# 5-inch FPV quadcopter frame kit

**Who needs it, and why**
- Freestyle pilots who build and repair their own quadcopters. They crash often and want to fly again the same afternoon.
- The kit is an unpowered frame. The buyer adds motors, electronics, camera and battery.

**Volume**
- 300 kits a year.

**Size and mass**
- At most 150 g, with protection for the motor mounts.
- Within 250 mm long, 280 mm wide and 70 mm high, without propellers.

**Must accept**
- Four 127 mm propellers, at least 30 mm apart and 8 mm clear of the body.
- 22xx and 23xx motors: M3 on 16 and 19 mm patterns, with screws entering the motor by 3.5 mm at most.
- Flight stacks: 20 × 20 mm (M2) and 30.5 × 30.5 mm (M3).
- O3 video unit, 32.5 × 30.5 × 14.5 mm, with cooling air and access to its USB port and card. Other units screw down on 20 × 20 mm (M2) or 25.5 × 25.5 mm (M1.6).
- O3 camera, 20 mm wide, on M2 screws, adjustable from 15 to 35 degrees upward.
- Antenna with a 3.5 mm stem.
- Battery connection through a fixed XT60 panel socket.

**Loads**
- Thrust: 15 N at each motor, which may rise by 1.5 mm at most.
- Hard landing: 100 N upward at one motor.
- Battery and action camera on top: 380 g, or 30 N at full thrust.
- Plugging in the battery: 50 N.
- A thumb on the side of the nose: 50 N.

**Use and environment**
- Outdoors, in dust and wet grass, with motor vibration up to 500 Hz.
- Crash damage at one motor can be repaired in the field without removing the electronics.

# The design

## Where the propellers can go

The 127 mm discs and their 30 mm gap ask for at least 157 mm between front and rear motors. I take 162 mm, which leaves 35 mm.

A square layout at 162 mm fails at the nose. The body there is about 42 mm wide to hold a 20 mm camera, and the discs would cut about 3 mm into it. A 190 mm square clears the body, but is about 250 mm long over the motor protection, which uses up the length limit. It also stretches each arm from 125 to 134 mm.

So the layout is a squashed X: 162 mm lengthwise and 190 mm across, with the arms at 49.5 degrees to the long axis. The discs clear the nose by 11 mm.

## One plate or four arms

A single plate with four arms has no joints, but one broken arm scraps it and the whole stack must come off. Separate arms suit field repair. Their roots lie between a main plate and a smaller lower plate, and each is held by two M3 screws from below. With those two out, an arm slides away along its own length while the other six screws hold the hub.

Above the main plate, eight posts carry a top plate 20 mm higher. The bay between them shelters the camera, stack and video unit, and the battery lies on top.

## Stiff enough for thrust, light enough to fly

Woven carbon sheet is the natural choice, and the better one for mass and crashes. Our shop doesn't stock it, so I buy it in for the arms alone.

A solid 5 mm phenolic arm would rise about 5 mm at 15 N, taking a modulus of 7 GPa. At 100 N it would see 120 to 140 MPa, above the 100 MPa or so that I trust it with. Arms of 7075-T6, hollowed alike, would be stiff enough, but at 68 g they would bring the kit to 174 g against the 150 allowed. The arms are therefore 5 mm woven carbon, 39 g in all, with the fibres running along and across each arm, and hollowed from below. At the narrow section by the barbs the groove removes 40% of the area and a third of the stiffness.

There, 15 N × 41.5 mm over a section modulus of about 21 mm³ gives 30 MPa. The root gives the same, because the blade widens with the moment. At 100 N that is 200 MPa, against the 500 or so at which I expect the woven sheet to break. With this even stress, and taking a modulus of 55 GPa, the arm bends by about 30 / (55,000 × 2.7) × 95² / 2 = 0.9 mm at 15 N.

The main and top plates are 2.5 mm phenolic. They weigh about 29 g together, and aluminium would double that. The posts tie them into one deep girder.

## Holding a root only 15 mm long

The hub is the hard place. At 100 N on a motor, the root pivots on the main plate's edge with 95 mm of lever outside and roughly 13 mm inside. It presses on the lower plate with some 700 N. That plate is therefore 2 mm 7075-T6: a ring through all eight screws, open in the middle so that the stack screws can be reached.

Sideways, two screws 12 mm apart are a short hold. Each root has a finger that meets the arm ahead or behind, and a toe that meets the arm across. A side blow thus bears on a neighbour.

## Soft parts where things hit

The camera cheeks, video tray, antenna holder and motor guards are TPU of 95 Shore A. It stretches over its neighbours and folds in a crash. The bay mounts have 4.8 mm sleeves over 5 mm posts. They stand 20.2 mm high in the 20 mm bay, so the top plate squeezes them and they need no screws.

The cheeks grip the camera between pads 20 mm apart. Its upper screws are the pivot, and its lower ones clamp in an arc slot that starts at 10 degrees upward.

Each guard wraps a motor pad and gives the frame a 4.5 mm sole. The lowest screw heads stay 0.85 mm off flat ground. Two motor screws clamp the bare arm to the motor, so the motor never sits on rubber alone. The other two also trap the guard.

## Making 300 a year

Plates and arms are routed from sheet, which needs no dedicated tools. Tight inside corners have a 1.1 mm radius for a 2 mm cutter. Hollowing gives the arm two hands, so there are two programs. Carbon dust harms the lungs, so the arms are routed under extraction.

Printing would suit the soft parts at this volume, but our printers don't run TPU. They are moulded, and the moulds are a heavy outlay for 300 kits. In return, their shapes follow the pull: windows run through the cheeks, and cores keep the tray's walls thin. The thick places round the sleeves may show sink.

Posts and washers are turned from 6061-T6 bar. Screws, press nuts and the XT60 socket are bought.

## Wires

The socket hangs under the top plate, ahead of the stack. Its solder cups end 7 mm above the main plate and open toward the stack, so the heavy leads leave level. The tray has a notch in each end wall, for the camera cable and the antenna leads. Motor wires are taped along the arms behind the barbs.

## Putting it together, and taking it apart

Press nuts go into the main plate first, then the stack screws from below. The arms and lower plate follow, with the four arm screws. Next come the posts and their screws, then the cheeks and antenna holder, then the tray. The top plate arrives with its socket fitted and takes eight screws: four flush under the battery, four in washers at the ends. The guards go on last, before the motors. Threadlocker on every screw is there to stop it shaking loose.

## Check against the brief

- **Size:** met, at about 222 × 251 × 62 mm against 250 × 280 × 70.
- **Mass:** not shown yet, at an estimated 145 g against 150: arms 39, plates 36, metal fittings and socket 28, bay mounts 23, guards 19. The carbon sheet costs more than aluminium, and 5 g is a thin margin on an estimate: a first kit must be weighed, its 1 mm wide pad rims checked for splintering, and the arm's rise and strength tested at 15 N and 100 N.
- **Propeller gaps:** met, with 35 mm between discs (30 asked) and 11 mm to the body (8 asked).
- **Motor screws:** met at the inner holes, with M3 × 5 in all four, which the builder supplies. The pad's floor is 1.2 mm thick at the outer holes, where the guard's crown adds another 1.2 mm, and the screws enter 2.6 mm. The soft crown must keep 0.3 mm under a tight screw to hold that within 3.5 mm, so the torque is to be tested. At the inner holes a 1.2 mm floor would let them enter 3.8 mm, which could short a winding. The floor is therefore 2.2 mm thick there, and they enter 5 − 2.2 = 2.8 mm. If a torn guard is left off, the outer holes need M3 × 4, as M3 × 5 would enter 5 − 1.2 = 3.8 mm.
- **Stack, video, antenna and socket fits:** met by the hole patterns, a pocket 0.3 mm tighter than the unit, a 3.3 mm bore for the stem and 0.4 mm of play round the socket. A side gate reaches the USB port and card; the cooling under the unit is to be tested. A 30.5 mm stack needs longer screws in place of the arm screws, and the four M2 screws taken out.
- **Camera tilt:** the slot covers 15 and 35 degrees. The camera's clearance in the nose is to be tested.
- **Rise at 15 N:** 0.9 mm from the arm alone. The hub adds to it, so the total is to be tested.
- **100 N landing:** by the sum above the arm holds, but both it and the hub are to be tested. I expect the lower plate's inside corners to yield first, at an estimated 175 N. The main plate's edge bears some 800 N, which is still to be worked out.
- **30 N on top:** met. The worst section is at the spare rear socket window, where about 5 mm of plate is left. All 30 N standing there gives about 45 MPa, or some 80 at a screw hole's edge, against 100.
- **50 N on the plug:** met at the front window, at about 35 MPa in the top plate, or 60 at a hole. With the socket moved to the rear window, which means leaving out the video tray, it is nearly 80 MPa and past 100 at a hole, so the plate must first be widened there, then tested.
- **50 N thumb:** to be tested on the soft cheek.
- **Field repair:** met, with two screws an arm. The motor's wires must also be freed, and with a 30.5 mm stack one of the two screws also holds a corner of the boards.
- **Vibration, dust and wet:** to be tested, once the arm's resonance with a motor is worked out. The black steel screws can rust, and the laminate's cut edges can take up water. Where its anodising is scratched, the wet lower plate can corrode against the carbon. Stainless screws, sealed edges and an insulating film must be settled before release.
- **Volume:** met by these processes, with the moulds as the burden.

The phenolic plates are the weak spot in a crash, and will break well before carbon would. This stays open until they are carbon too, or the buyer agrees to carry spares.

design.py (build123d, millimetres) builds the pieces and their assembly, and ends with product, the parts list, where each made piece names the folder of its shop programs. Its other words: bodies: what moves as one, the first standing still; joins: how the copies of a body hold; joints: a tree, each at 0 in the pose drawn; order: each copy with the way it comes from, and how far; show: about six seconds of the product at work; carries: the load of its use; yearly: how many are made in a year; spec: the ratings, loads, sizes and flows of such a product.

FILE: design.py
"""Diamondback 5" Pro freestyle FPV frame kit for the O3 video unit. +X is the nose, +Y the left side."""

import math

from build123d import *


ARM_SHEET = "carbon fibre"  # woven sheet, bought in; its fibres run along and across each arm
LOWER_SHEET = "aluminium 7075-T6"
DECK_SHEET = "phenolic laminate"
SOFT = "TPU"  # 95 Shore A, moulded without layer lines, since the shop's printer doesn't run it
ALLOY = "aluminium 6061-T6"

# Layers, from the floor up
SOLE_T = 4.5
ARM_T = 5
PLATE_T = 2.5
LOWER_T = 2
BAY_H = 20
ARM_Z = SOLE_T
LOWER_Z = ARM_Z - LOWER_T
MAIN_Z = ARM_Z + ARM_T
BAY_Z = MAIN_Z + PLATE_T
TOP_Z = BAY_Z + BAY_H
DECK_Z = TOP_Z + PLATE_T

# Rotor axes: a squashed X. The buyer fits the motors.
MOTOR_X, MOTOR_Y = 81, 95
REACH = math.hypot(MOTOR_X, MOTOR_Y)
ARM_ANGLE = math.degrees(math.atan2(MOTOR_Y, MOTOR_X))

# Posts and hole patterns; places are those of the left side
NOSE_POST = (68, 16.5)
FRONT_POST = (26.2, 10.5)
REAR_POST = (-FRONT_POST[0], FRONT_POST[1])
TAIL_POST = (-71, 7.4)
STACK_SMALL, STACK_LARGE = 20, 30.5  # flight stack standards 20 x 20 (M2) and 30.5 x 30.5 (M3)
VIDEO_X = -48.5
VIDEO_SMALL, VIDEO_LARGE = 20, 25.5  # video unit standards 20 x 20 (M2) and 25.5 x 25.5 (M1.6)
MOTOR_PATTERNS = (16, 19)  # 22xx and 23xx motor bases, M3
SLOT_R, SLOT_L = sum(MOTOR_PATTERNS) / 4, (MOTOR_PATTERNS[1] - MOTOR_PATTERNS[0]) / 2
M3, M3_CORE, M3_PITCH = 3, 2.5, 0.5
M3_CLOSE, M3_CLEAR = 3.1, 3.2
M25, M25_CLEAR, M16_CLEAR = 2.5, 2.7, 2
M2, M2_PITCH, M2_CLEAR = 2, 0.4, 2.2
SINK_D, WASHER_SINK_D = 6.4, 6.1  # 90 degree seats of a DIN 7991 M3 head: flush in the plate, a little proud in the washer
INNER_R = 1.1  # inside corners of arms and plates, for a 2 mm cutter
BLEND_R, BLEND_ANGLE = 9, 30  # hollow bends of an edge that turn by less than this angle
POINT_R, ARM_POINT_R = 0.3, 0.6  # blunts every point that is sharper than a right angle

# Hub: the edge that plates and arm roots share
HUB_SIDE = [(5, 22.6), (12.5, 25.6)]
HUB_SHOULDER = (28.2, 18)
LOWER_EDGE = [(5, 23), (13, 26), (28.4, 18.2), (34, 11.5)]
LOWER_END = [(28.5, 6)]
LOWER_WINDOW = [(11, 19.3), (12, 12.3), (21.5, 9), (24.8, 4.5)]  # it leaves a ring through the eight hub screws, and the stack screws in reach
ROOT_HEEL = [(32.8, 12.2), (27, 18)]
ROOT_GAP = 0.02  # between neighbouring roots, as cut; a tight one is eased with fine paper
# A blow toward the flank is borne by the root's finger on the arm behind or ahead, one toward nose or tail by its toe on the arm across
ROOT_FINGER, ROOT_TOE = 19, 29.5
ROOT_INSIDE = [(7, 18), (13, 11), (22.5, 6.6), (28, 5.5)]

# Arm: half outline from the motor's axis, +X outward
BARB = [(-41.5, 4.1), (-43.2, 6.9), (-36.4, 7), (-31.5, 4.5)]
PAD = [(-11.8, 6.1), (-15.2, 10.3), (-6.3, 10.9), (-1.3, 8.3), (8, 13.2), (20.9, 12), (11.5, 6.3), (31, 0)]
RELIEF_AF = 7.4
KITE = [(9.2, 0), (11.6, 3), (23, 0)]
ARM_BEVEL = 0.5  # round its upper face; the guard's lip closes over it

# Hollows in the arm's underside
ARM_SKIN = 0.8  # over groove and root
GROOVE = [(-93, 2.7), (-42, 1.9), (-31, 2.7), (-12.4, 4.6)]  # its rails taper with the bending moment
ROOT_HOLLOWS = [[(17.5, 10.2), (23, 7.6), (23.4, 14.5), (19.3, 17)], [(12, 14.2), (12.8, 24), (5.6, 21.1)]]
PAD_RIM = 1
PAD_FLOOR = 1.2  # ahead of the pad's waist
PAD_LAND = 2.2  # floor behind the waist: the heads of the two inner motor screws bear on it, so that M3 x 5 fits all four holes

# Guard: (height, how far it stands outside the pad's flanks, and behind its heel)
GUARD_TOP = MAIN_Z - 0.1  # its rim stays under the motor's base
GUARD_LEVELS = [(0, 0.8, 0.8), (4, 2.7, 2.3), (GUARD_TOP, 1.25, 2)]
GUARD_TIP = 0.4  # half width of its blunted points
GUARD_BITE = 0.15  # a side: it is stretched on by 0.3
GUARD_FLOOR, GUARD_RIB_D = 0.8, 2.2  # hollow under the pad, whose rim stands on ribs at its flanks
GUARD_WAY = 6  # the heads of the motor screws pass through the sole
BOSS_WALL, BOSS_CROWN = 0.7, 1.2  # two hollow bosses rise to the pad's floor, where the outer motor screws, M3 x 5, trap their crowns
BOSS_TOP = MAIN_Z - PAD_FLOOR
BOSS_SEAT = BOSS_TOP - BOSS_CROWN

# Plates: half outlines, from the tail to the nose
TAIL_TIP = (-80, 7.4)
TAIL = [(-75.5, 0), (-73.2, 3), TAIL_TIP, (-66.3, 15.2), (-56.5, 15.2)]
FLANK = [(38.5, 15.3), (49, 15.3), (61, 20.8), (65, 21.3)]
TOP_PRONG = [(70, 20.8), (84.3, 15.9)]
MAIN_PRONG = [(74, 20.8), (90.6, 15.6)]
FORK = [(65, 10.3), (63.3, 6), (63.3, 2.8), (66.5, 0)]  # the camera tilts in it
TOP_WAIST = [(-48, 13), (-34.5, 13.2), (-38.7, 18.2), (-27.5, 17.5), (-22.5, 15.2), (-14, 14), (17.5, 14.5), (12.8, 20.2), (22, 20), (29, 17.5)]
MAIN_WAIST = [(-47, 12.4), (-41, 13.5)]

# Chevron slots: (rear end of the inner edge, how far out it reaches)
CHEVRON_W, CHEVRON_Y, CHEVRON_PITCH, CHEVRON_SWEEP = 6.6, 2.2, 10, 40
TOP_CHEVRONS = [(-58.8 + k * CHEVRON_PITCH, 9.7) for k in range(2)] + [(-10.8 + k * CHEVRON_PITCH, 10.9) for k in range(4)]
MAIN_CHEVRONS = [(-47, 10), (-37, 6.8), (-27, 6.8), (-7, 5.6), (3, 11), (41, 10), (51, 10)]

# Cross-shaped opening behind the nose: (x, span) of its bars
CROSS_BARS = [(44.2, 9.6), (50, 22)]
CROSS_W, CROSS_END = 2.4, 58.3

# XT60 panel socket (Amass XT60E1-M) and its two windows
SOCKET_X = 36
SOCKET_L, SOCKET_W, SOCKET_KEY, SOCKET_WALL = 15.8, 8.1, 2.4, 0.6
SOCKET_UP, SOCKET_SCREWS = 3, 20.6
PIN_D, PIN_PITCH, PIN_SLIT, PIN_SET_BACK = 3.5, 7.2, 0.4, 0.5
SOCKET_DOWN, SOCKET_WELL, FLANGE_L, FLANGE_T, SOLDER_CUP = 9, 8, 26.4, 4, 4
WINDOW_PLAY = 0.4

# Standoff, dress washer and the screws' sizes
POST_D = 5
POST_THREAD, POST_CHAMFER = 8, 0.2
KNURL_LAND = 2  # plain at each end; the diamond knurl between is rolled, and drawn smooth
WASHER_D, WASHER_H, WASHER_R = 8, 2.2, 0.8
NUT_FLANGE = {M3: (5.5, 1), M2: (4, 0.8)}  # diameter, height
NUT_HOLE, NUT_SHANK = {M3: 4.2, M2: 3}, 2.4  # the screw draws the flange onto the plate
NUT_KNURL = 0.09  # by which the knurl's mean diameter is over the drilled seat; its crests are 0.3 over, and bite in
SUNK_HEAD_D, SUNK_HEAD_H, SUNK_KEY = 6, 1.7, 2  # DIN 7991 M3
BUTTON = {M3: (5.7, 1.65, 2), M25: (4.7, 1.4, 1.5)}  # ISO 7380: head diameter, head height, key
PAN_HEAD_D, PAN_HEAD_H, PAN_CROSS = 4, 1.6, (1.9, 0.5, 1)  # ISO 7045 M2, threaded to the head; span, width and depth of its recess
STACK_SCREW_L = 20
ARM_SCREW_L, POST_SCREW_L, DECK_SCREW_L, END_SCREW_L, SOCKET_SCREW_L = 10, 16, 8, 10, 6

# Soft mounts in the bay: heights count from the main plate's upper face
MOUNT_H = BAY_H + 0.2  # the top plate squeezes them as it seats on the posts
SLEEVE_BORE = POST_D - 0.2  # stretched over the posts' knurl, which it also keeps from turning
SLEEVE_D = 8
LEAD_IN = 0.5  # at the mouths of the sleeves
CHEEK_WALL = 2
CHEEK_HEEL = [(24.2, 13.8), (30, 17.1)]
CHEEK_WEB = [(30.6, 15), (30.2, 10.5)]  # from the wall to the sleeve
CHEEK_NOSE, CHEEK_SET_BACK = 1.1, 0.9  # its leading edge: how wide, and how far behind the prong's point
CHEEK_INSIDE = [(66.5, 12.2), (64, 14.5), (63, 18.5), (61.5, 18.5)]  # round the nose post
CHEEK_WINDOWS = [
    [(33.6, 13.7), (31.5, 9.6), (34.4, 5), (39, 5)],
    [(41.3, 15.4), (39, 12.5), (42.2, 5), (48.3, 5)],
    [(49.7, 17), (47, 13.2), (50.5, 5.5), (55.7, 5.5)],
    [(57, 17.5), (54, 14), (57.5, 6), (63, 6)],
]
CAMERA_GAP = 20  # DJI O3 camera, 20 wide, on M2 screws
CAMERA_PIVOT = (76.2, 11.3)
TILT_R, TILT_LOW, TILT_SWEEP = 6.2, 10, 88  # with its screws one above the other, the camera looks up by 10 degrees or more
CAMERA_PAD = [(72.6, 14), (75.5, 15.6), (83, 14.6), (84.7, 12.8), (83.9, 7), (80, 3.3), (76, 3), (73, 9.3)]
CAMERA_PAD_ROOT, DRAFT = 16, 1
CAMERA_SEAT_Y = 17.8  # floor of the recess for the screw heads

# Antenna holder, for the O3 antenna
HOLDER_FRONT, HOLDER_SIDE, HOLDER_BACK = -67.1, 11.2, -74
MAST_ANGLE = 45
MAST_FOOT = (-70.6, 8.1)
MAST_L, CUP_L, CONE_L = 50, 14.5, 9.5
CUP_D, CUP_BORE, NECK_D = 17.4, 15, 9.6
STEM_D = 3.5  # of the O3 antenna
NECK_BORE, NECK_GRIP = STEM_D - 0.2, 12  # stretched over the stem, this far up from the mast's foot
THROAT_BORE = STEM_D + 0.5  # it tapers from here to the grip, and leads the stem in
CUP_WALL = (CUP_D - CUP_BORE) / 2
LEAD_ROOM = (5, 5.4, 12.5)  # where its two leads bend toward the unit
HOLDER_CORE_Z = 14.5  # the block is cored from above, down to here
MAST_BLEND, BRIM_R = 4, 0.4

# Video tray, for a DJI O3 air unit
UNIT_L, UNIT_W, UNIT_H = 32.5, 30.5, 14.5
TRAY_L, TRAY_W, TRAY_H = UNIT_L - 0.3, UNIT_W - 0.3, UNIT_H - 0.2  # the pocket is stretched over the unit
TRAY_Z = 5
TRAY_SECTION = [(16.2, TRAY_Z), (18.3, 6.3), (18.3, 16), (15.8, MOUNT_H)]
TRAY_PLAN = [(-72.5, 12.5), (-65.5, 18.5), (-29.3, 18.5), (-23.9, 13.6)]
TRAY_WALL = 1.6
# cored from below to even walls, which leaves the pocket's four corners to grip the unit
TRAY_CORES = [[(-71, 11), (-66.2, 11), (-66.2, 16), (-71, 12)], [(-61, 14), (-36, 14), (-36, 16.9), (-61, 16.9)], [(-30.8, 13), (-27.4, 15), (-29.7, 17), (-30.8, 17)]]
TRAY_CORE_H = 16
TRAY_FORK = HOLDER_SIDE - 0.1  # its tail grips the antenna holder
TRAY_SEAT, TRAY_FOOT, TRAY_TRACK = 4.7, (4.6, 4), 18  # the unit stands on four feet, with cooling air under it
LIP_L, LIP_W, LIP_LEAD = 21, 1.8, 0.7  # a lip on each side closes over the unit, and the top plate bears on it
LIP_Z = TRAY_SEAT + TRAY_H
TRAY_PORT = 16  # a gate as high as the cores, for the USB-C plug and the memory card, on the left
TRAY_WAY = (12, 7.6)  # width and sill of the notch in each end wall, for the camera's cable and the antenna's leads


def flipped(points):
    """The same points on the right side."""
    return [(x, -y) for x, y in points]


def backward(points):
    """The same points behind the centre, in the opposite order."""
    return [(-x, y) for x, y in reversed(points)]


def whole(half):
    """A left half outline, drawn toward +X, closed by its mirror image; counter-clockwise."""
    return flipped(half) + [(x, y) for x, y in reversed(half) if y]


def pairs(*places):
    return [(x, side * y) for x, y in places for side in (1, -1)]


def square(pitch, x=0):
    return pairs((x + pitch / 2, pitch / 2), (x - pitch / 2, pitch / 2))


def along_arm(points):
    """Frame coordinates of the front left quarter, turned so that its arm lies along +X."""
    return [tuple(Vector(p).rotate(Axis.Z, -ARM_ANGLE))[:2] for p in points]


def corners(points):
    """Each corner of an outline, with the unit vectors that lead into it and out of it."""
    v = [Vector(p) for p in points]
    return [(b, (b - a).normalized(), (c - b).normalized()) for a, b, c in zip(v[-1:] + v, v, v[1:] + v[:1])]


def routed(points, opening=False, blunt=POINT_R):
    """A counter-clockwise outline as a cutter leaves it: round where the sheet has an inside corner, and blunt at its points."""
    with BuildSketch() as outline:
        Polygon(*points, align=None)
        for p, come, go in corners(points):
            corner, turn = outline.vertices().sort_by_distance(p)[0], come.get_angle(go)
            if (come.cross(go).Z > 0) == opening:
                fillet(corner, BLEND_R if turn < BLEND_ANGLE else INNER_R)
            elif round(turn) > 90:
                fillet(corner, blunt)
    return outline.sketch


def chevrons(slots):
    with BuildSketch() as pattern:
        for x, reach in slots:
            back = (reach - CHEVRON_Y) * math.tan(math.radians(CHEVRON_SWEEP))
            add(routed([(x, CHEVRON_Y), (x + CHEVRON_W, CHEVRON_Y), (x + CHEVRON_W - back, reach), (x - back, reach)], opening=True))
        mirror(about=Plane.XZ)
    return pattern.sketch


def motor_slots(width, count=4):
    """The first two are the outer pair."""
    with BuildSketch() as slots:
        with PolarLocations(SLOT_R, count, start_angle=-45, angular_range=90 * count):
            SlotCenterToCenter(SLOT_L, width)
    return slots.sketch


def pad_openings():
    """The hexagon that clears a motor shaft's clip, and the kite that lightens the spike."""
    kite = routed(whole(KITE), opening=True)
    with BuildSketch() as openings:
        RegularPolygon(RELIEF_AF / 2, 6, major_radius=False, rotation=30)
        fillet(openings.vertices(), INNER_R)
        add(kite)
    return openings.sketch


END_POSTS = pairs(NOSE_POST, TAIL_POST)
HUB_POSTS = pairs(FRONT_POST, REAR_POST)
ROOT_HOLES = along_arm([(STACK_LARGE / 2, STACK_LARGE / 2), FRONT_POST])
SOCKET_HOLES = pairs((SOCKET_X, SOCKET_SCREWS / 2), (-SOCKET_X, SOCKET_SCREWS / 2))


def arm_outline():
    blade = whole([(REACH + x, y) for x, y in BARB + PAD])
    seam = ROOT_GAP / 2
    finger = [(seam, HUB_SIDE[0][1]), (seam, ROOT_FINGER)]
    toe = [(ROOT_TOE, seam), (ROOT_HEEL[0][0], seam)]
    return routed(blade + along_arm([*reversed(HUB_SIDE), *finger, *ROOT_INSIDE, *toe, *ROOT_HEEL]), blunt=ARM_POINT_R)


def pad_hollow(half):
    """The pad, or its part ahead of the waist, within a rim, as far as the cutter reaches into the spikes."""
    pad = routed(whole(half))
    with BuildSketch() as hollow:
        add(pad)
        offset(amount=-PAD_RIM - INNER_R)
        offset(amount=INNER_R)
    return hollow.sketch


def make_arm():
    """Front left and rear right."""
    openings, under_pad, ahead = pad_openings() + motor_slots(M3_CLEAR), pad_hollow(PAD), pad_hollow(PAD[3:])
    hollows = [routed(points, opening=True) for points in (whole([(REACH + x, y) for x, y in GROOVE]), *map(along_arm, ROOT_HOLLOWS))]
    with BuildPart() as arm:
        extrude(arm_outline(), ARM_T)
        chamfer(arm.edges().group_by(Axis.Z)[-1], ARM_BEVEL)
        with BuildSketch():
            add(hollows)
        extrude(amount=ARM_T - ARM_SKIN, mode=Mode.SUBTRACT)
        for sketch, depth in ((under_pad, ARM_T - PAD_LAND), (ahead, ARM_T - PAD_FLOOR), (openings, ARM_T)):
            with BuildSketch():
                with Locations((REACH, 0)):
                    add(sketch)
            extrude(amount=depth, mode=Mode.SUBTRACT)
        with Locations(*ROOT_HOLES):
            Hole(M3_CLOSE / 2)
    return arm.part


def make_mirrored_arm():
    """Front right and rear left. A solid carbon arm is only turned over; a hollowed one has two hands"""
    with BuildPart() as arm:
        add(mirror(make_arm(), about=Plane.XZ, mode=Mode.PRIVATE))
    return arm.part


def make_main_plate():
    hub = HUB_SIDE + [HUB_SHOULDER]
    with BuildPart() as plate:
        extrude(routed(whole(TAIL + MAIN_WAIST + backward(hub) + hub + FLANK + MAIN_PRONG + FORK)), PLATE_T)
        extrude(chevrons(MAIN_CHEVRONS), PLATE_T, dir=(0, 0, 1), mode=Mode.SUBTRACT)
        with Locations(*square(STACK_SMALL)):
            Hole(NUT_HOLE[M2] / 2)
        with Locations(*square(STACK_LARGE)):
            Hole(NUT_HOLE[M3] / 2)
        with Locations(*END_POSTS, *HUB_POSTS):
            Hole(M3_CLEAR / 2)
        # for a video unit that is screwed down in place of the tray
        with Locations(*square(VIDEO_SMALL, VIDEO_X)):
            Hole(M2_CLEAR / 2)
        with Locations(*square(VIDEO_LARGE, VIDEO_X)):
            Hole(M16_CLEAR / 2)
    return plate.part


def make_lower_plate():
    half = LOWER_EDGE + LOWER_END
    with BuildPart() as plate:
        extrude(routed(whole(backward(half) + half)), LOWER_T)
        extrude(routed(whole(backward(LOWER_WINDOW) + LOWER_WINDOW), opening=True), LOWER_T, mode=Mode.SUBTRACT)
        with Locations(*square(STACK_LARGE), *HUB_POSTS):
            Hole(M3_CLOSE / 2)
    return plate.part


def make_top_plate():
    window_w, window_l = SOCKET_W + WINDOW_PLAY, SOCKET_L + WINDOW_PLAY
    with BuildPart() as plate:
        extrude(routed(whole(TAIL + TOP_WAIST + FLANK + TOP_PRONG + FORK)), PLATE_T)
        extrude(chevrons(TOP_CHEVRONS), PLATE_T, dir=(0, 0, 1), mode=Mode.SUBTRACT)
        with BuildSketch():
            for x in (SOCKET_X, -SOCKET_X):
                with Locations((x, 0)):
                    Rectangle(window_w, window_l)
                    with GridLocations(window_w - INNER_R, window_l - INNER_R, 2, 2):
                        Circle(INNER_R)  # reliefs for the socket's square corners
            for x, span in CROSS_BARS:
                with Locations((x, 0)):
                    SlotOverall(span, CROSS_W, rotation=90)
            with Locations(((CROSS_BARS[0][0] + CROSS_END) / 2, 0)):
                SlotOverall(CROSS_END - CROSS_BARS[0][0], CROSS_W)
        extrude(amount=PLATE_T, mode=Mode.SUBTRACT)
        with Locations(*END_POSTS):
            Hole(M3_CLEAR / 2)
        with Locations(*SOCKET_HOLES):
            Hole(M25_CLEAR / 2)
        with Locations(*[(x, y, PLATE_T) for x, y in HUB_POSTS]):
            CounterSinkHole(M3_CLEAR / 2, SINK_D / 2, counter_sink_angle=90)
    return plate.part


def guard_level(z, out, behind):
    """The pad's outline moved outward, with mitred corners and blunted points."""
    points = []
    for p, come, go in corners(whole(PAD)):
        # the three edges of the heel end at the neck
        first, second = (behind if p.X < 0 and abs(way.Y) > abs(way.X) else out for way in (come, go))
        mitre = p + (come * second - go * first) / come.cross(go).Z
        if come.cross(go).Z > 0 and come.dot(go) < 0:
            back = 2 * GUARD_TIP / (come + go).length
            points += [mitre - come * back, mitre + go * back]
        else:
            points.append(mitre)
    with BuildSketch(Plane.XY.offset(z)) as level:
        Polygon(*points, align=None)
    return level.sketch


def guard_room():
    """The guard's inside: the pad and its neck, less the stretch, and the hollow under the pad."""
    pad = routed(whole(BARB[-1:] + PAD), blunt=ARM_POINT_R)
    with BuildPart() as room:
        with BuildSketch(Plane.XY.offset(GUARD_FLOOR)):
            add(pad)
            offset(amount=-GUARD_BITE)
        extrude(amount=GUARD_TOP - GUARD_FLOOR)
        chamfer(room.edges().group_by(Axis.Z)[-1], GUARD_TOP - (MAIN_Z - ARM_BEVEL))
        with Locations((PAD[0][0], 0, SOLE_T)):
            Box(REACH, 2 * PAD[0][1] + 1, SOLE_T, align=(Align.MAX, Align.CENTER, Align.MAX), mode=Mode.SUBTRACT)
    return room.part


BOSS_MOUTH = GUARD_WAY + 2 * BOSS_SEAT * math.tan(math.radians(DRAFT))


def boss_bores():
    """The ways of the outer motor screws: for their heads up to the crowns, and for their shanks through them."""
    with BuildPart() as bores:
        extrude(motor_slots(BOSS_MOUTH, 2), BOSS_SEAT, taper=DRAFT)
        extrude(motor_slots(M3_CLEAR, 2), BOSS_TOP)
    return bores.part


def make_arm_guard():
    """A shoe that is stretched round the motor pad. Its lip snaps over the bevel, and two motor screws trap it. Its origin lies on the rotor's axis."""
    flanks = [((a[0] + b[0]) / 2, (a[1] + b[1]) / 2) for a, b in zip(PAD[1:], PAD[2:])]
    del flanks[2]  # here the boss bears the pad, in place of a rib
    with BuildPart() as guard:
        loft([guard_level(*level) for level in GUARD_LEVELS], ruled=True)
        add(guard_room(), mode=Mode.SUBTRACT)
        with BuildSketch(Plane.XY.offset(GUARD_FLOOR)):
            with Locations(*pairs(*flanks)):
                Circle(GUARD_RIB_D / 2)
        extrude(amount=SOLE_T - GUARD_FLOOR)
        extrude(motor_slots(GUARD_WAY), SOLE_T, mode=Mode.SUBTRACT)
        extrude(motor_slots(BOSS_MOUTH + 2 * BOSS_WALL, 2), BOSS_TOP, taper=DRAFT)
        add(boss_bores(), mode=Mode.SUBTRACT)
    return guard.part


def cheek_level(z, prong):
    """The cheek's plan where it meets a plate: it follows the plate's edge, out to that plate's prong."""
    shoulder, (x, y) = prong
    nose = [(x - CHEEK_SET_BACK, y + side * CHEEK_NOSE / 2) for side in (1, -1)]
    lining = [(x, y - CHEEK_WALL) for x, y in reversed(FLANK[:2])]
    points = [FRONT_POST, *CHEEK_HEEL, *FLANK, shoulder, *nose, *CHEEK_INSIDE, *lining, *CHEEK_WEB]
    with BuildSketch(Plane.XY.offset(z)) as level:
        Polygon(*reversed(points), align=None)
    return level.sketch


def sleeve_bores(places, z=0):
    """Bores that grip the posts, with a lead-in at their lower mouths, at height z."""
    with Locations(*inverted(places, z)):
        CounterSinkHole(SLEEVE_BORE / 2, SLEEVE_BORE / 2 + LEAD_IN, counter_sink_angle=90)


def make_left_cheek():
    with BuildPart() as cheek:
        loft([cheek_level(0, MAIN_PRONG), cheek_level(MOUNT_H, TOP_PRONG)], ruled=True)
        with Locations(FRONT_POST):
            Cylinder(SLEEVE_D / 2, MOUNT_H, align=(Align.CENTER, Align.CENTER, Align.MIN))
        # the pad that grips the camera
        with BuildSketch(Plane.XZ.offset(-CAMERA_PAD_ROOT)):
            Polygon(*reversed(CAMERA_PAD), align=None)
        extrude(amount=CAMERA_PAD_ROOT - CAMERA_GAP / 2, taper=DRAFT)
        with BuildSketch(Plane.XZ):
            for window in CHEEK_WINDOWS:
                Polygon(*window, align=None)
            # the camera turns on its upper screws, and its lower screws clamp it in the arc
            with Locations(CAMERA_PIVOT):
                Circle(M2_CLEAR / 2)
            with BuildLine(mode=Mode.PRIVATE):
                arc = CenterArc(CAMERA_PIVOT, TILT_R, TILT_LOW - 90, TILT_SWEEP)
            SlotArc(arc, M2_CLEAR)
        extrude(amount=2 * NOSE_POST[1], dir=(0, 1, 0), mode=Mode.SUBTRACT)
        with BuildSketch(Plane.XZ.offset(-CAMERA_SEAT_Y)):
            Polygon(*CAMERA_PAD, align=None)
        extrude(amount=NOSE_POST[1], dir=(0, 1, 0), mode=Mode.SUBTRACT)
        sleeve_bores([FRONT_POST, NOSE_POST])
    return cheek.part


def make_right_cheek():
    with BuildPart() as cheek:
        add(mirror(make_left_cheek(), about=Plane.XZ, mode=Mode.PRIVATE))
    return cheek.part


def tray_cores():
    with BuildSketch() as cores:
        for points in TRAY_CORES:
            Polygon(*points, align=None)
        mirror(about=Plane.XZ)
        with Locations((VIDEO_X, TRAY_W / 2)):
            Rectangle(TRAY_PORT, TRAY_W / 2)
    return cores.sketch


def make_video_tray():
    """A frame that is stretched round the video unit. It is sleeved over the rear middle posts, and its tail forks round the antenna holder."""
    rear, front = (VIDEO_X + way * (TRAY_L / 2 + TRAY_WALL) for way in (-1, 1))
    plan = [(rear, TRAY_FORK), (TRAY_PLAN[0][0], TRAY_FORK), *TRAY_PLAN, REAR_POST, (front, REAR_POST[1] - SLEEVE_D / 4)]
    edge = TRAY_W / 2 - LIP_W
    lip = [(edge, LIP_Z), (TRAY_W / 2, LIP_Z), (TRAY_W / 2, MOUNT_H), (edge + LIP_LEAD, MOUNT_H), (edge, MOUNT_H - LIP_LEAD)]
    standing = (Align.CENTER, Align.CENTER, Align.MIN)
    with BuildPart() as tray:
        with BuildSketch():
            Polygon(*whole(plan), align=None)
            with Locations(*pairs(REAR_POST)):
                Circle(SLEEVE_D / 2)
        extrude(amount=MOUNT_H)
        with BuildSketch(Plane.YZ):
            Polygon(*TRAY_SECTION, *backward(TRAY_SECTION), align=None)
        extrude(amount=TAIL_TIP[0], mode=Mode.INTERSECT)
        sleeve_bores(pairs(REAR_POST), TRAY_Z)
        with Locations((VIDEO_X, 0)):
            with GridLocations(TRAY_L + 2 * TRAY_WALL - TRAY_FOOT[0], TRAY_TRACK, 2, 2):
                Box(*TRAY_FOOT, TRAY_Z, align=standing)
        with Locations((VIDEO_X, 0, TRAY_SEAT)):
            Box(TRAY_L, TRAY_W, MOUNT_H, align=standing, mode=Mode.SUBTRACT)
        with Locations((VIDEO_X, 0, TRAY_WAY[1])):
            Box(2 * TRAY_L, TRAY_WAY[0], MOUNT_H, align=standing, mode=Mode.SUBTRACT)
        extrude(tray_cores(), TRAY_CORE_H, dir=(0, 0, 1), mode=Mode.SUBTRACT)
        with BuildSketch(Plane.YZ.offset(VIDEO_X)):
            Polygon(*lip, align=None)
            mirror(about=Plane.YZ)
        extrude(amount=LIP_L / 2, both=True)
    return tray.part


MAST = Plane((MAST_FOOT[0], 0, MAST_FOOT[1]), x_dir=Vector(-1, 0, 0).rotate(Axis.Y, MAST_ANGLE), z_dir=(0, 1, 0))  # X runs up the mast
BRIM_AT, NECK_AT = MAST_L - CUP_L, MAST_L - CUP_L - CONE_L


def mast_bore():
    """The cup, the throat and the grip on the antenna's stem."""
    cup = [(MAST_L, CUP_BORE / 2), (BRIM_AT + 0.3, CUP_BORE / 2), (NECK_AT, NECK_D / 2 - CUP_WALL - 0.3)]
    stem = [(NECK_AT - 2, THROAT_BORE / 2), (NECK_GRIP, NECK_BORE / 2), (-1, NECK_BORE / 2)]
    with BuildPart() as bore:
        with BuildSketch(MAST):
            Polygon((-1, 0), (MAST_L, 0), *cup, *stem, align=None)
        revolve(axis=Axis(MAST.origin, MAST.x_dir))
    return bore.part


def make_antenna_holder():
    """A block on the tail posts, and a mast that rises rearward to the antenna's cup, and folds away in a crash."""
    x, y = TAIL_TIP
    plan = [(HOLDER_BACK, 3), (x + 0.5, y - 0.6), (x + 0.5, y + 0.5), (TRAY_PLAN[0][0], HOLDER_SIDE), (HOLDER_FRONT, HOLDER_SIDE)]
    axis = Axis(MAST.origin, MAST.x_dir)
    with BuildPart() as holder:
        with BuildSketch():
            Polygon(*whole(plan), align=None)
        extrude(amount=MOUNT_H)
        with BuildSketch(MAST) as outside:
            Polygon((0, 0), (MAST_L, 0), (MAST_L, CUP_D / 2), (BRIM_AT, CUP_D / 2), (NECK_AT, NECK_D / 2), (0, NECK_D / 2), align=None)
            fillet([v for v in outside.vertices() if v.X in (BRIM_AT, NECK_AT)], MAST_BLEND)
        revolve(axis=axis)
        add(mast_bore(), mode=Mode.SUBTRACT)
        fillet(holder.faces().sort_by(axis)[-1].edges(), BRIM_R)
        with Locations((HOLDER_FRONT, 0), (HOLDER_FRONT, 0, HOLDER_CORE_Z)):
            Box(*LEAD_ROOM, align=(Align.MAX, Align.CENTER, Align.MIN), mode=Mode.SUBTRACT)
        sleeve_bores(pairs(TAIL_POST))
    return holder.part


def make_standoff():
    """Knurled between its end lands, so that fingers and the soft sleeves hold it against the driver."""
    with BuildPart() as post:
        Cylinder(POST_D / 2, BAY_H, align=(Align.CENTER, Align.CENTER, Align.MIN))
        chamfer(post.edges().filter_by(GeomType.CIRCLE), POST_CHAMFER)
        Hole(M3_CORE / 2)
        with Locations((0, 0, POST_THREAD), (0, 0, BAY_H)):
            Hole(M3 / 2, POST_THREAD)
    return post.part


def make_dress_washer():
    with BuildPart() as washer:
        Cylinder(WASHER_D / 2, WASHER_H, align=(Align.CENTER, Align.CENTER, Align.MIN))
        fillet(washer.edges().sort_by(Axis.Z)[-1], WASHER_R)
        with Locations((0, 0, WASHER_H)):
            CounterSinkHole(M3_CLEAR / 2, WASHER_SINK_D / 2, counter_sink_angle=90)
    return washer.part


def make_press_nut(d=M3):
    flange_d, flange_h = NUT_FLANGE[d]
    with BuildPart() as nut:
        Cylinder(flange_d / 2, flange_h, align=(Align.CENTER, Align.CENTER, Align.MIN))
        chamfer(nut.edges().sort_by(Axis.Z)[-1], 0.3)
        Cylinder((NUT_HOLE[d] + NUT_KNURL) / 2, NUT_SHANK, align=(Align.CENTER, Align.CENTER, Align.MAX))
        chamfer(nut.edges().sort_by(Axis.Z)[0], 0.3)
        Hole(d / 2)
    return nut.part


def make_stack_screw():
    span, width, depth = PAN_CROSS
    with BuildPart() as screw:
        Cylinder(PAN_HEAD_D / 2, PAN_HEAD_H, align=(Align.CENTER, Align.CENTER, Align.MIN))
        fillet(screw.edges().sort_by(Axis.Z)[-1], PAN_HEAD_H / 2)
        Cylinder(M2 / 2, STACK_SCREW_L, align=(Align.CENTER, Align.CENTER, Align.MAX))
        chamfer(screw.edges().sort_by(Axis.Z)[0], 0.12 * M2)
        with BuildSketch(Plane.XY.offset(PAN_HEAD_H)):
            Rectangle(span, width)
            Rectangle(width, span)
        extrude(amount=-depth, mode=Mode.SUBTRACT)
    return screw.part


def make_button_screw(d, length):
    head_d, head_h, key = BUTTON[d]
    with BuildPart() as screw:
        with BuildSketch(Plane.XZ):
            with BuildLine():
                rim, crown = (head_d / 2, 0.15 * head_h), (0.6 * key, head_h)
                Polyline(crown, (0, head_h), (0, -length), (0.38 * d, -length), (d / 2, 0.12 * d - length), (d / 2, 0), (head_d / 2, 0), rim)
                RadiusArc(crown, rim, 0.55 * head_d)
            make_face()
        revolve(axis=Axis.Z)
        with BuildSketch(Plane.XY.offset(head_h)):
            RegularPolygon(key / 2, 6, major_radius=False)
        extrude(amount=-0.65 * head_h, mode=Mode.SUBTRACT)
    return screw.part


def make_sunk_screw(length):
    """DIN 7991 M3; its origin is the middle of the head's top."""
    cone = (SUNK_HEAD_D - M3) / 2
    with BuildPart() as screw:
        with BuildSketch(Plane.XZ):
            Polygon((0, 0), (0, -length), (0.38 * M3, -length), (M3 / 2, 0.12 * M3 - length), (M3 / 2, -SUNK_HEAD_H), (SUNK_HEAD_D / 2, cone - SUNK_HEAD_H), (SUNK_HEAD_D / 2, 0), align=None)
        revolve(axis=Axis.Z)
        with BuildSketch():
            RegularPolygon(SUNK_KEY / 2, 6, major_radius=False)
        extrude(amount=-1.2, mode=Mode.SUBTRACT)
    return screw.part


def make_socket_body():
    """Its origin is the middle of the flange's upper face."""
    with BuildSketch() as shroud:
        Rectangle(SOCKET_W, SOCKET_L)
        chamfer(shroud.vertices().group_by(Axis.Y)[-1], SOCKET_KEY)
    with BuildPart() as body:
        extrude(shroud.sketch, SOCKET_UP)
        extrude(shroud.sketch, -SOCKET_DOWN)
        with BuildSketch():
            SlotOverall(FLANGE_L, SOCKET_W, rotation=90)
        extrude(amount=-FLANGE_T)
        with BuildSketch(Plane.XY.offset(SOCKET_UP)):
            add(shroud.sketch)
            offset(amount=-SOCKET_WALL)
        extrude(amount=-SOCKET_WELL, mode=Mode.SUBTRACT)
        with Locations(*pairs((0, PIN_PITCH / 2))):
            Hole(PIN_D / 2)
        with Locations(*pairs((0, SOCKET_SCREWS / 2))):
            Hole(M25 / 2)
    return body.part


def make_socket_pin():
    """A split pin above, and below a solder cup that is open toward the stack: the 12 AWG lead is laid in from the side and leaves level, unbent."""
    top, bottom = SOCKET_UP - PIN_SET_BACK, -SOCKET_DOWN - SOLDER_CUP
    with BuildPart() as pin:
        with Locations((0, 0, top)):
            Cylinder(PIN_D / 2, top - bottom, align=(Align.CENTER, Align.CENTER, Align.MAX))
        fillet(pin.edges().sort_by(Axis.Z)[-1], 0.6)
        with Locations((0, 0, top), (0, 0, bottom + SOLDER_CUP)):
            Hole(PIN_D / 4, SOLDER_CUP)
        with BuildSketch(Plane.XY.offset(top)):
            Rectangle(PIN_D, PIN_SLIT, rotation=45)
            Rectangle(PIN_D, PIN_SLIT, rotation=-45)
        extrude(amount=-SOLDER_CUP, mode=Mode.SUBTRACT)
        with Locations((0, 0, bottom)):
            Box(PIN_D, PIN_D, SOLDER_CUP - 0.5, align=(Align.MAX, Align.CENTER, Align.MIN), mode=Mode.SUBTRACT)
    return pin.part


def upright(places, z):
    return [Location((x, y, z)) for x, y in places]


def inverted(places, z):
    return [Location((x, y, z), (180, 0, 0)) for x, y in places]


CORNERS = ["front left", "front right", "rear left", "rear right"]
HEADINGS = [ARM_ANGLE, -ARM_ANGLE, 180 - ARM_ANGLE, 180 + ARM_ANGLE]
ARMS = ["Arm-1", "Mirrored arm-1", "Mirrored arm-2", "Arm-2"]
ARM_PLACES = [Location((0, 0, ARM_Z), heading) for heading in HEADINGS]
WASHER_HEAD = WASHER_H + (SINK_D - WASHER_SINK_D) / 2  # from a plate to the top of a screw in its washer

if __name__ == "__main__":
    arm, mirrored_arm, guard = make_arm(), make_mirrored_arm(), make_arm_guard()
    standoff, washer, nut, stack_nut, pin = make_standoff(), make_dress_washer(), make_press_nut(), make_press_nut(M2), make_socket_pin()
    stack_screw, arm_screw, post_screw = make_stack_screw(), make_button_screw(M3, ARM_SCREW_L), make_button_screw(M3, POST_SCREW_L)
    deck_screw, end_screw = make_sunk_screw(DECK_SCREW_L), make_sunk_screw(END_SCREW_L)
    socket_screw = make_button_screw(M25, SOCKET_SCREW_L)
    assembly = Compound(children=[
        Location((0, 0, MAIN_Z)) * make_main_plate(),  # Main plate-1
        Location((0, 0, LOWER_Z)) * make_lower_plate(),  # Lower plate-1
        Location((0, 0, TOP_Z)) * make_top_plate(),  # Top plate-1
        *[place * arm for place in ARM_PLACES[::3]],  # Arm
        *[place * mirrored_arm for place in ARM_PLACES[1:3]],  # Mirrored arm
        *[Rot(0, 0, heading) * Pos(REACH, 0, 0) * guard for heading in HEADINGS],  # Arm guard
        Location((0, 0, BAY_Z)) * make_left_cheek(),  # Left cheek-1
        Location((0, 0, BAY_Z)) * make_right_cheek(),  # Right cheek-1
        Location((0, 0, BAY_Z)) * make_video_tray(),  # Video tray-1
        Location((0, 0, BAY_Z)) * make_antenna_holder(),  # Antenna holder-1
        *[place * standoff for place in upright(HUB_POSTS + END_POSTS, BAY_Z)],  # Standoff
        *[place * washer for place in upright(END_POSTS, DECK_Z) + inverted(END_POSTS, MAIN_Z)],  # Dress washer
        *[place * nut for place in upright(square(STACK_LARGE), BAY_Z)],  # Press nut
        *[place * stack_nut for place in upright(square(STACK_SMALL), BAY_Z)],  # Stack nut
        *[place * stack_screw for place in inverted(square(STACK_SMALL), MAIN_Z)],  # Stack screw
        *[place * arm_screw for place in inverted(square(STACK_LARGE), LOWER_Z)],  # Arm screw
        *[place * post_screw for place in inverted(HUB_POSTS, LOWER_Z)],  # Post screw
        *[place * deck_screw for place in upright(HUB_POSTS, DECK_Z)],  # Deck screw
        *[place * end_screw for place in upright(END_POSTS, DECK_Z + WASHER_HEAD) + inverted(END_POSTS, MAIN_Z - WASHER_HEAD)],  # End screw
        Location((SOCKET_X, 0, TOP_Z)) * make_socket_body(),  # Socket body-1
        *[place * pin for place in upright(pairs((SOCKET_X, PIN_PITCH / 2)), TOP_Z)],  # Socket pin
        *[place * socket_screw for place in upright(SOCKET_HOLES[:2], DECK_Z)],  # Socket screw
    ])


def copies(name, first, last):
    return [f"{name}-{k}" for k in range(first, last + 1)]


def thread(male, d, pitch, z0, z1, y=0):
    return {"male": male, "d": d, "pitch": pitch, "from": [0, y, z0], "to": [0, y, z1]}


def unscrewed(corner):
    """Degrees by which a corner's two root screws turn until they are out."""
    return {f"{corner} {kind.lower()}": 360 * length / M3_PITCH for kind, (_, length) in ROOT_SCREWS.items()}


def arm_change(k):
    corner, way = CORNERS[k], Vector(1, 0, 0).rotate(Axis.Z, HEADINGS[k])
    screws = [
        {"name": name, "type": "screw", "on": "frame", "moves": name, "at": [*places[k], LOWER_Z], "axis": DOWN, "pitch": M3_PITCH,
         "range": [0, turn], "comes_out": True, "lifted": True}
        for (name, turn), (places, _) in zip(unscrewed(corner).items(), ROOT_SCREWS.values())
    ]
    arm = {"name": f"{corner} arm", "type": "slide", "on": "frame", "moves": f"{corner} arm", "at": [*HUB_POSTS[k], ARM_Z + ARM_T / 2], "axis": list(way),
           "range": [0, ARM_PULL], "after": unscrewed(corner), "comes_out": True, "lifted": True, "holds_by": [f"Arm screw-{k + 1}", ARMS[k]]}
    return screws + [arm]


ROOT_SCREWS = {"Arm screw": (square(STACK_LARGE), ARM_SCREW_L), "Post screw": (HUB_POSTS, POST_SCREW_L)}
NUTS = copies("Press nut", 1, 4) + copies("Stack nut", 1, 4)
SLEEVED = {"Left cheek-1": (1, 5), "Right cheek-1": (2, 6), "Video tray-1": (3, 4), "Antenna holder-1": (7, 8)}  # the standoffs that each mount grips
ARM_PULL = 40  # until its root is clear of the plates
UP, DOWN = [0, 0, 1], [0, 0, -1]
DECK_LOOK, ARM_LOOK, LOWER_LOOK = "#3d3a38 plastic", "#26272a plastic", "#3d3a38 anodised aluminium"
SOFT_LOOK, ALLOY_LOOK = "#a0109c plastic", "#8e1c96 anodised aluminium"
SOCKET = "XT60E1-M panel socket, 30 A, 60 A peak"

product = {
    "name": "Diamondback 5-inch Pro FPV quadcopter frame kit",
    "yearly": 300,
    "pieces": {
        "Main plate": {"folder": "main_plate", "material": DECK_SHEET, "finish": DECK_LOOK},
        "Lower plate": {"folder": "lower_plate", "material": LOWER_SHEET, "finish": LOWER_LOOK},
        "Top plate": {"folder": "top_plate", "material": DECK_SHEET, "finish": DECK_LOOK},
        "Arm": {"folder": "arm", "material": ARM_SHEET, "finish": ARM_LOOK},
        "Mirrored arm": {"folder": "mirrored_arm", "material": ARM_SHEET, "finish": ARM_LOOK},
        "Arm guard": {"folder": "arm_guard", "material": SOFT, "finish": SOFT_LOOK},
        "Left cheek": {"folder": "left_cheek", "material": SOFT, "finish": SOFT_LOOK},
        "Right cheek": {"folder": "right_cheek", "material": SOFT, "finish": SOFT_LOOK},
        "Video tray": {"folder": "video_tray", "material": SOFT, "finish": SOFT_LOOK},
        "Antenna holder": {"folder": "antenna_holder", "material": SOFT, "finish": SOFT_LOOK},
        "Standoff": {"folder": "standoff", "material": ALLOY, "finish": ALLOY_LOOK,
                     "threads": [thread(False, M3, M3_PITCH, 0, POST_THREAD), thread(False, M3, M3_PITCH, BAY_H, BAY_H - POST_THREAD)]},
        "Dress washer": {"folder": "dress_washer", "material": ALLOY, "finish": ALLOY_LOOK},
        "Press nut": {"bought": "knurled press nut M3, flange 5.5", "material": "steel", "finish": "blackened steel",
                      "threads": [thread(False, M3, M3_PITCH, NUT_FLANGE[M3][1], -NUT_SHANK)]},
        "Stack nut": {"bought": "knurled press nut M2, flange 4", "material": "steel", "finish": "blackened steel",
                      "threads": [thread(False, M2, M2_PITCH, NUT_FLANGE[M2][1], -NUT_SHANK)]},
        "Stack screw": {"bought": f"ISO7045 M2x{STACK_SCREW_L}", "finish": "blackened steel"},
        "Arm screw": {"bought": f"ISO7380 M3x{ARM_SCREW_L}", "finish": "blackened steel"},
        "Post screw": {"bought": f"ISO7380 M3x{POST_SCREW_L}", "finish": "blackened steel"},
        "Deck screw": {"bought": f"DIN 7991 countersunk socket screw M3x{DECK_SCREW_L}", "material": "steel", "finish": "blackened steel",
                       "threads": [thread(True, M3, M3_PITCH, -SUNK_HEAD_H, -DECK_SCREW_L)]},
        "End screw": {"bought": f"DIN 7991 countersunk socket screw M3x{END_SCREW_L}", "material": "steel", "finish": "blackened steel",
                      "threads": [thread(True, M3, M3_PITCH, -SUNK_HEAD_H, -END_SCREW_L)]},
        "Socket body": {"bought": SOCKET, "material": "PA6", "finish": "black plastic", "grams": 2,
                        "threads": [thread(False, M25, 0.45, 0, -FLANGE_T, y) for _, y in SOCKET_HOLES[:2]]},
        "Socket pin": {"bought": SOCKET, "material": "brass", "finish": "gold", "grams": 1},
        "Socket screw": {"bought": f"ISO7380 M2.5x{SOCKET_SCREW_L}", "finish": "blackened steel"},
    },
    "bodies": {
        "frame": [],
        **{f"{corner} arm": [ARMS[k - 1], f"Arm guard-{k}"] for k, corner in enumerate(CORNERS, 1)},
        **{f"{corner} {kind.lower()}": [f"{kind}-{k}"] for k, corner in enumerate(CORNERS, 1) for kind in ROOT_SCREWS},
    },
    # The kit has no driven axis. What moves is the field repair: two screws out, and the arm slides from the hub.
    "joints": [joint for k in range(len(CORNERS)) for joint in arm_change(k)],
    "show": [
        {"move": {name: turn for corner in CORNERS for name, turn in unscrewed(corner).items()}, "seconds": 1.5},
        {"move": {f"{corner} arm": ARM_PULL for corner in CORNERS}, "seconds": 1.5},
        {"move": {f"{corner} arm": 0 for corner in CORNERS}, "seconds": 1.5},
        {"move": {name: 0 for corner in CORNERS for name in unscrewed(corner)}, "seconds": 1.5},
    ],
    "joins": [
        *[[nut, "Main plate-1", "press"] for nut in NUTS],
        *[[guard, arm, "snap"] for guard, arm in zip(copies("Arm guard", 1, 4), ARMS)],
        *[[mount, f"Standoff-{k}", "press"] for mount, posts in SLEEVED.items() for k in posts],
        *[["Socket body-1", pin, "press"] for pin in copies("Socket pin", 1, 2)],  # the socket is sold with its pins fast in it
    ],
    # The kit is sold unwired: the buyer solders the socket's two cups to the speed controller, so it has no cables, boards or drives.
    # Every screw goes in with medium threadlocker against the rotors' shaking, for which the order has no word
    "order": [
        {"put": ["Main plate-1"]},
        {"put": NUTS, "from": UP, "travel": 10},
        {"put": copies("Stack screw", 1, 4), "from": DOWN, "travel": 25},
        *[{"put": [arm], "from": DOWN, "travel": 15} for arm in ARMS],
        {"put": ["Lower plate-1"], "from": DOWN, "travel": 15},
        {"put": copies("Arm screw", 1, 4), "from": DOWN, "travel": 15},
        {"put": copies("Standoff", 1, 8), "from": UP, "travel": 25},
        {"put": copies("Post screw", 1, 4), "from": DOWN, "travel": 20},
        {"put": copies("Dress washer", 5, 8), "from": DOWN, "travel": 15},
        {"put": copies("End screw", 5, 8), "from": DOWN, "travel": 15},
        {"put": ["Left cheek-1", "Right cheek-1", "Antenna holder-1"], "from": UP, "travel": 25},
        {"put": ["Video tray-1"], "from": UP, "travel": 25},
        {"group": "deck", "steps": [
            {"put": ["Top plate-1"]},
            {"put": ["Socket body-1", *copies("Socket pin", 1, 2)], "from": DOWN, "travel": 15},
            {"put": copies("Socket screw", 1, 2), "from": UP, "travel": 10},
        ]},
        {"put": ["@deck"], "from": UP, "travel": 45},
        {"put": copies("Deck screw", 1, 4), "from": UP, "travel": 15},
        {"put": copies("Dress washer", 1, 4), "from": UP, "travel": 10},
        {"put": copies("End screw", 1, 4), "from": UP, "travel": 15},
        {"put": copies("Arm guard", 1, 4), "from": DOWN, "travel": 15},
    ],
    "carries": [{"on": ["Top plate-1"], "newtons": 30}],  # a six-cell battery and an action camera, 380 g, at the 8 g of full thrust
    "spec": {
        "grams": 150,
        "loads": [
            # full thrust of a 2207 motor, on each pad
            *[{"on": arm, "newtons": 15, "way": UP, "at": [x, y, MAIN_Z]} for arm, (x, y) in zip(ARMS, pairs((MOTOR_X, MOTOR_Y), (-MOTOR_X, MOTOR_Y)))],
            {"on": ARMS[0], "newtons": 100, "way": UP, "at": [MOTOR_X, MOTOR_Y, MAIN_Z]},  # a hard landing on one pad
            {"on": "Socket body-1", "newtons": 50, "way": DOWN, "at": [SOCKET_X, 0, TOP_Z + SOCKET_UP]},  # pushing the battery's plug home
            {"on": "Left cheek-1", "newtons": 50, "way": [0, -1, 0], "at": [*FLANK[1], BAY_Z + CHEEK_WINDOWS[1][-1][1] / 2]},  # a thumb
        ],
        "mates": [["Main plate-1", f"holes {STACK_LARGE}"], ["Main plate-1", f"holes {STACK_SMALL}"], ["Main plate-1", f"holes {VIDEO_LARGE}"]],
    },
}
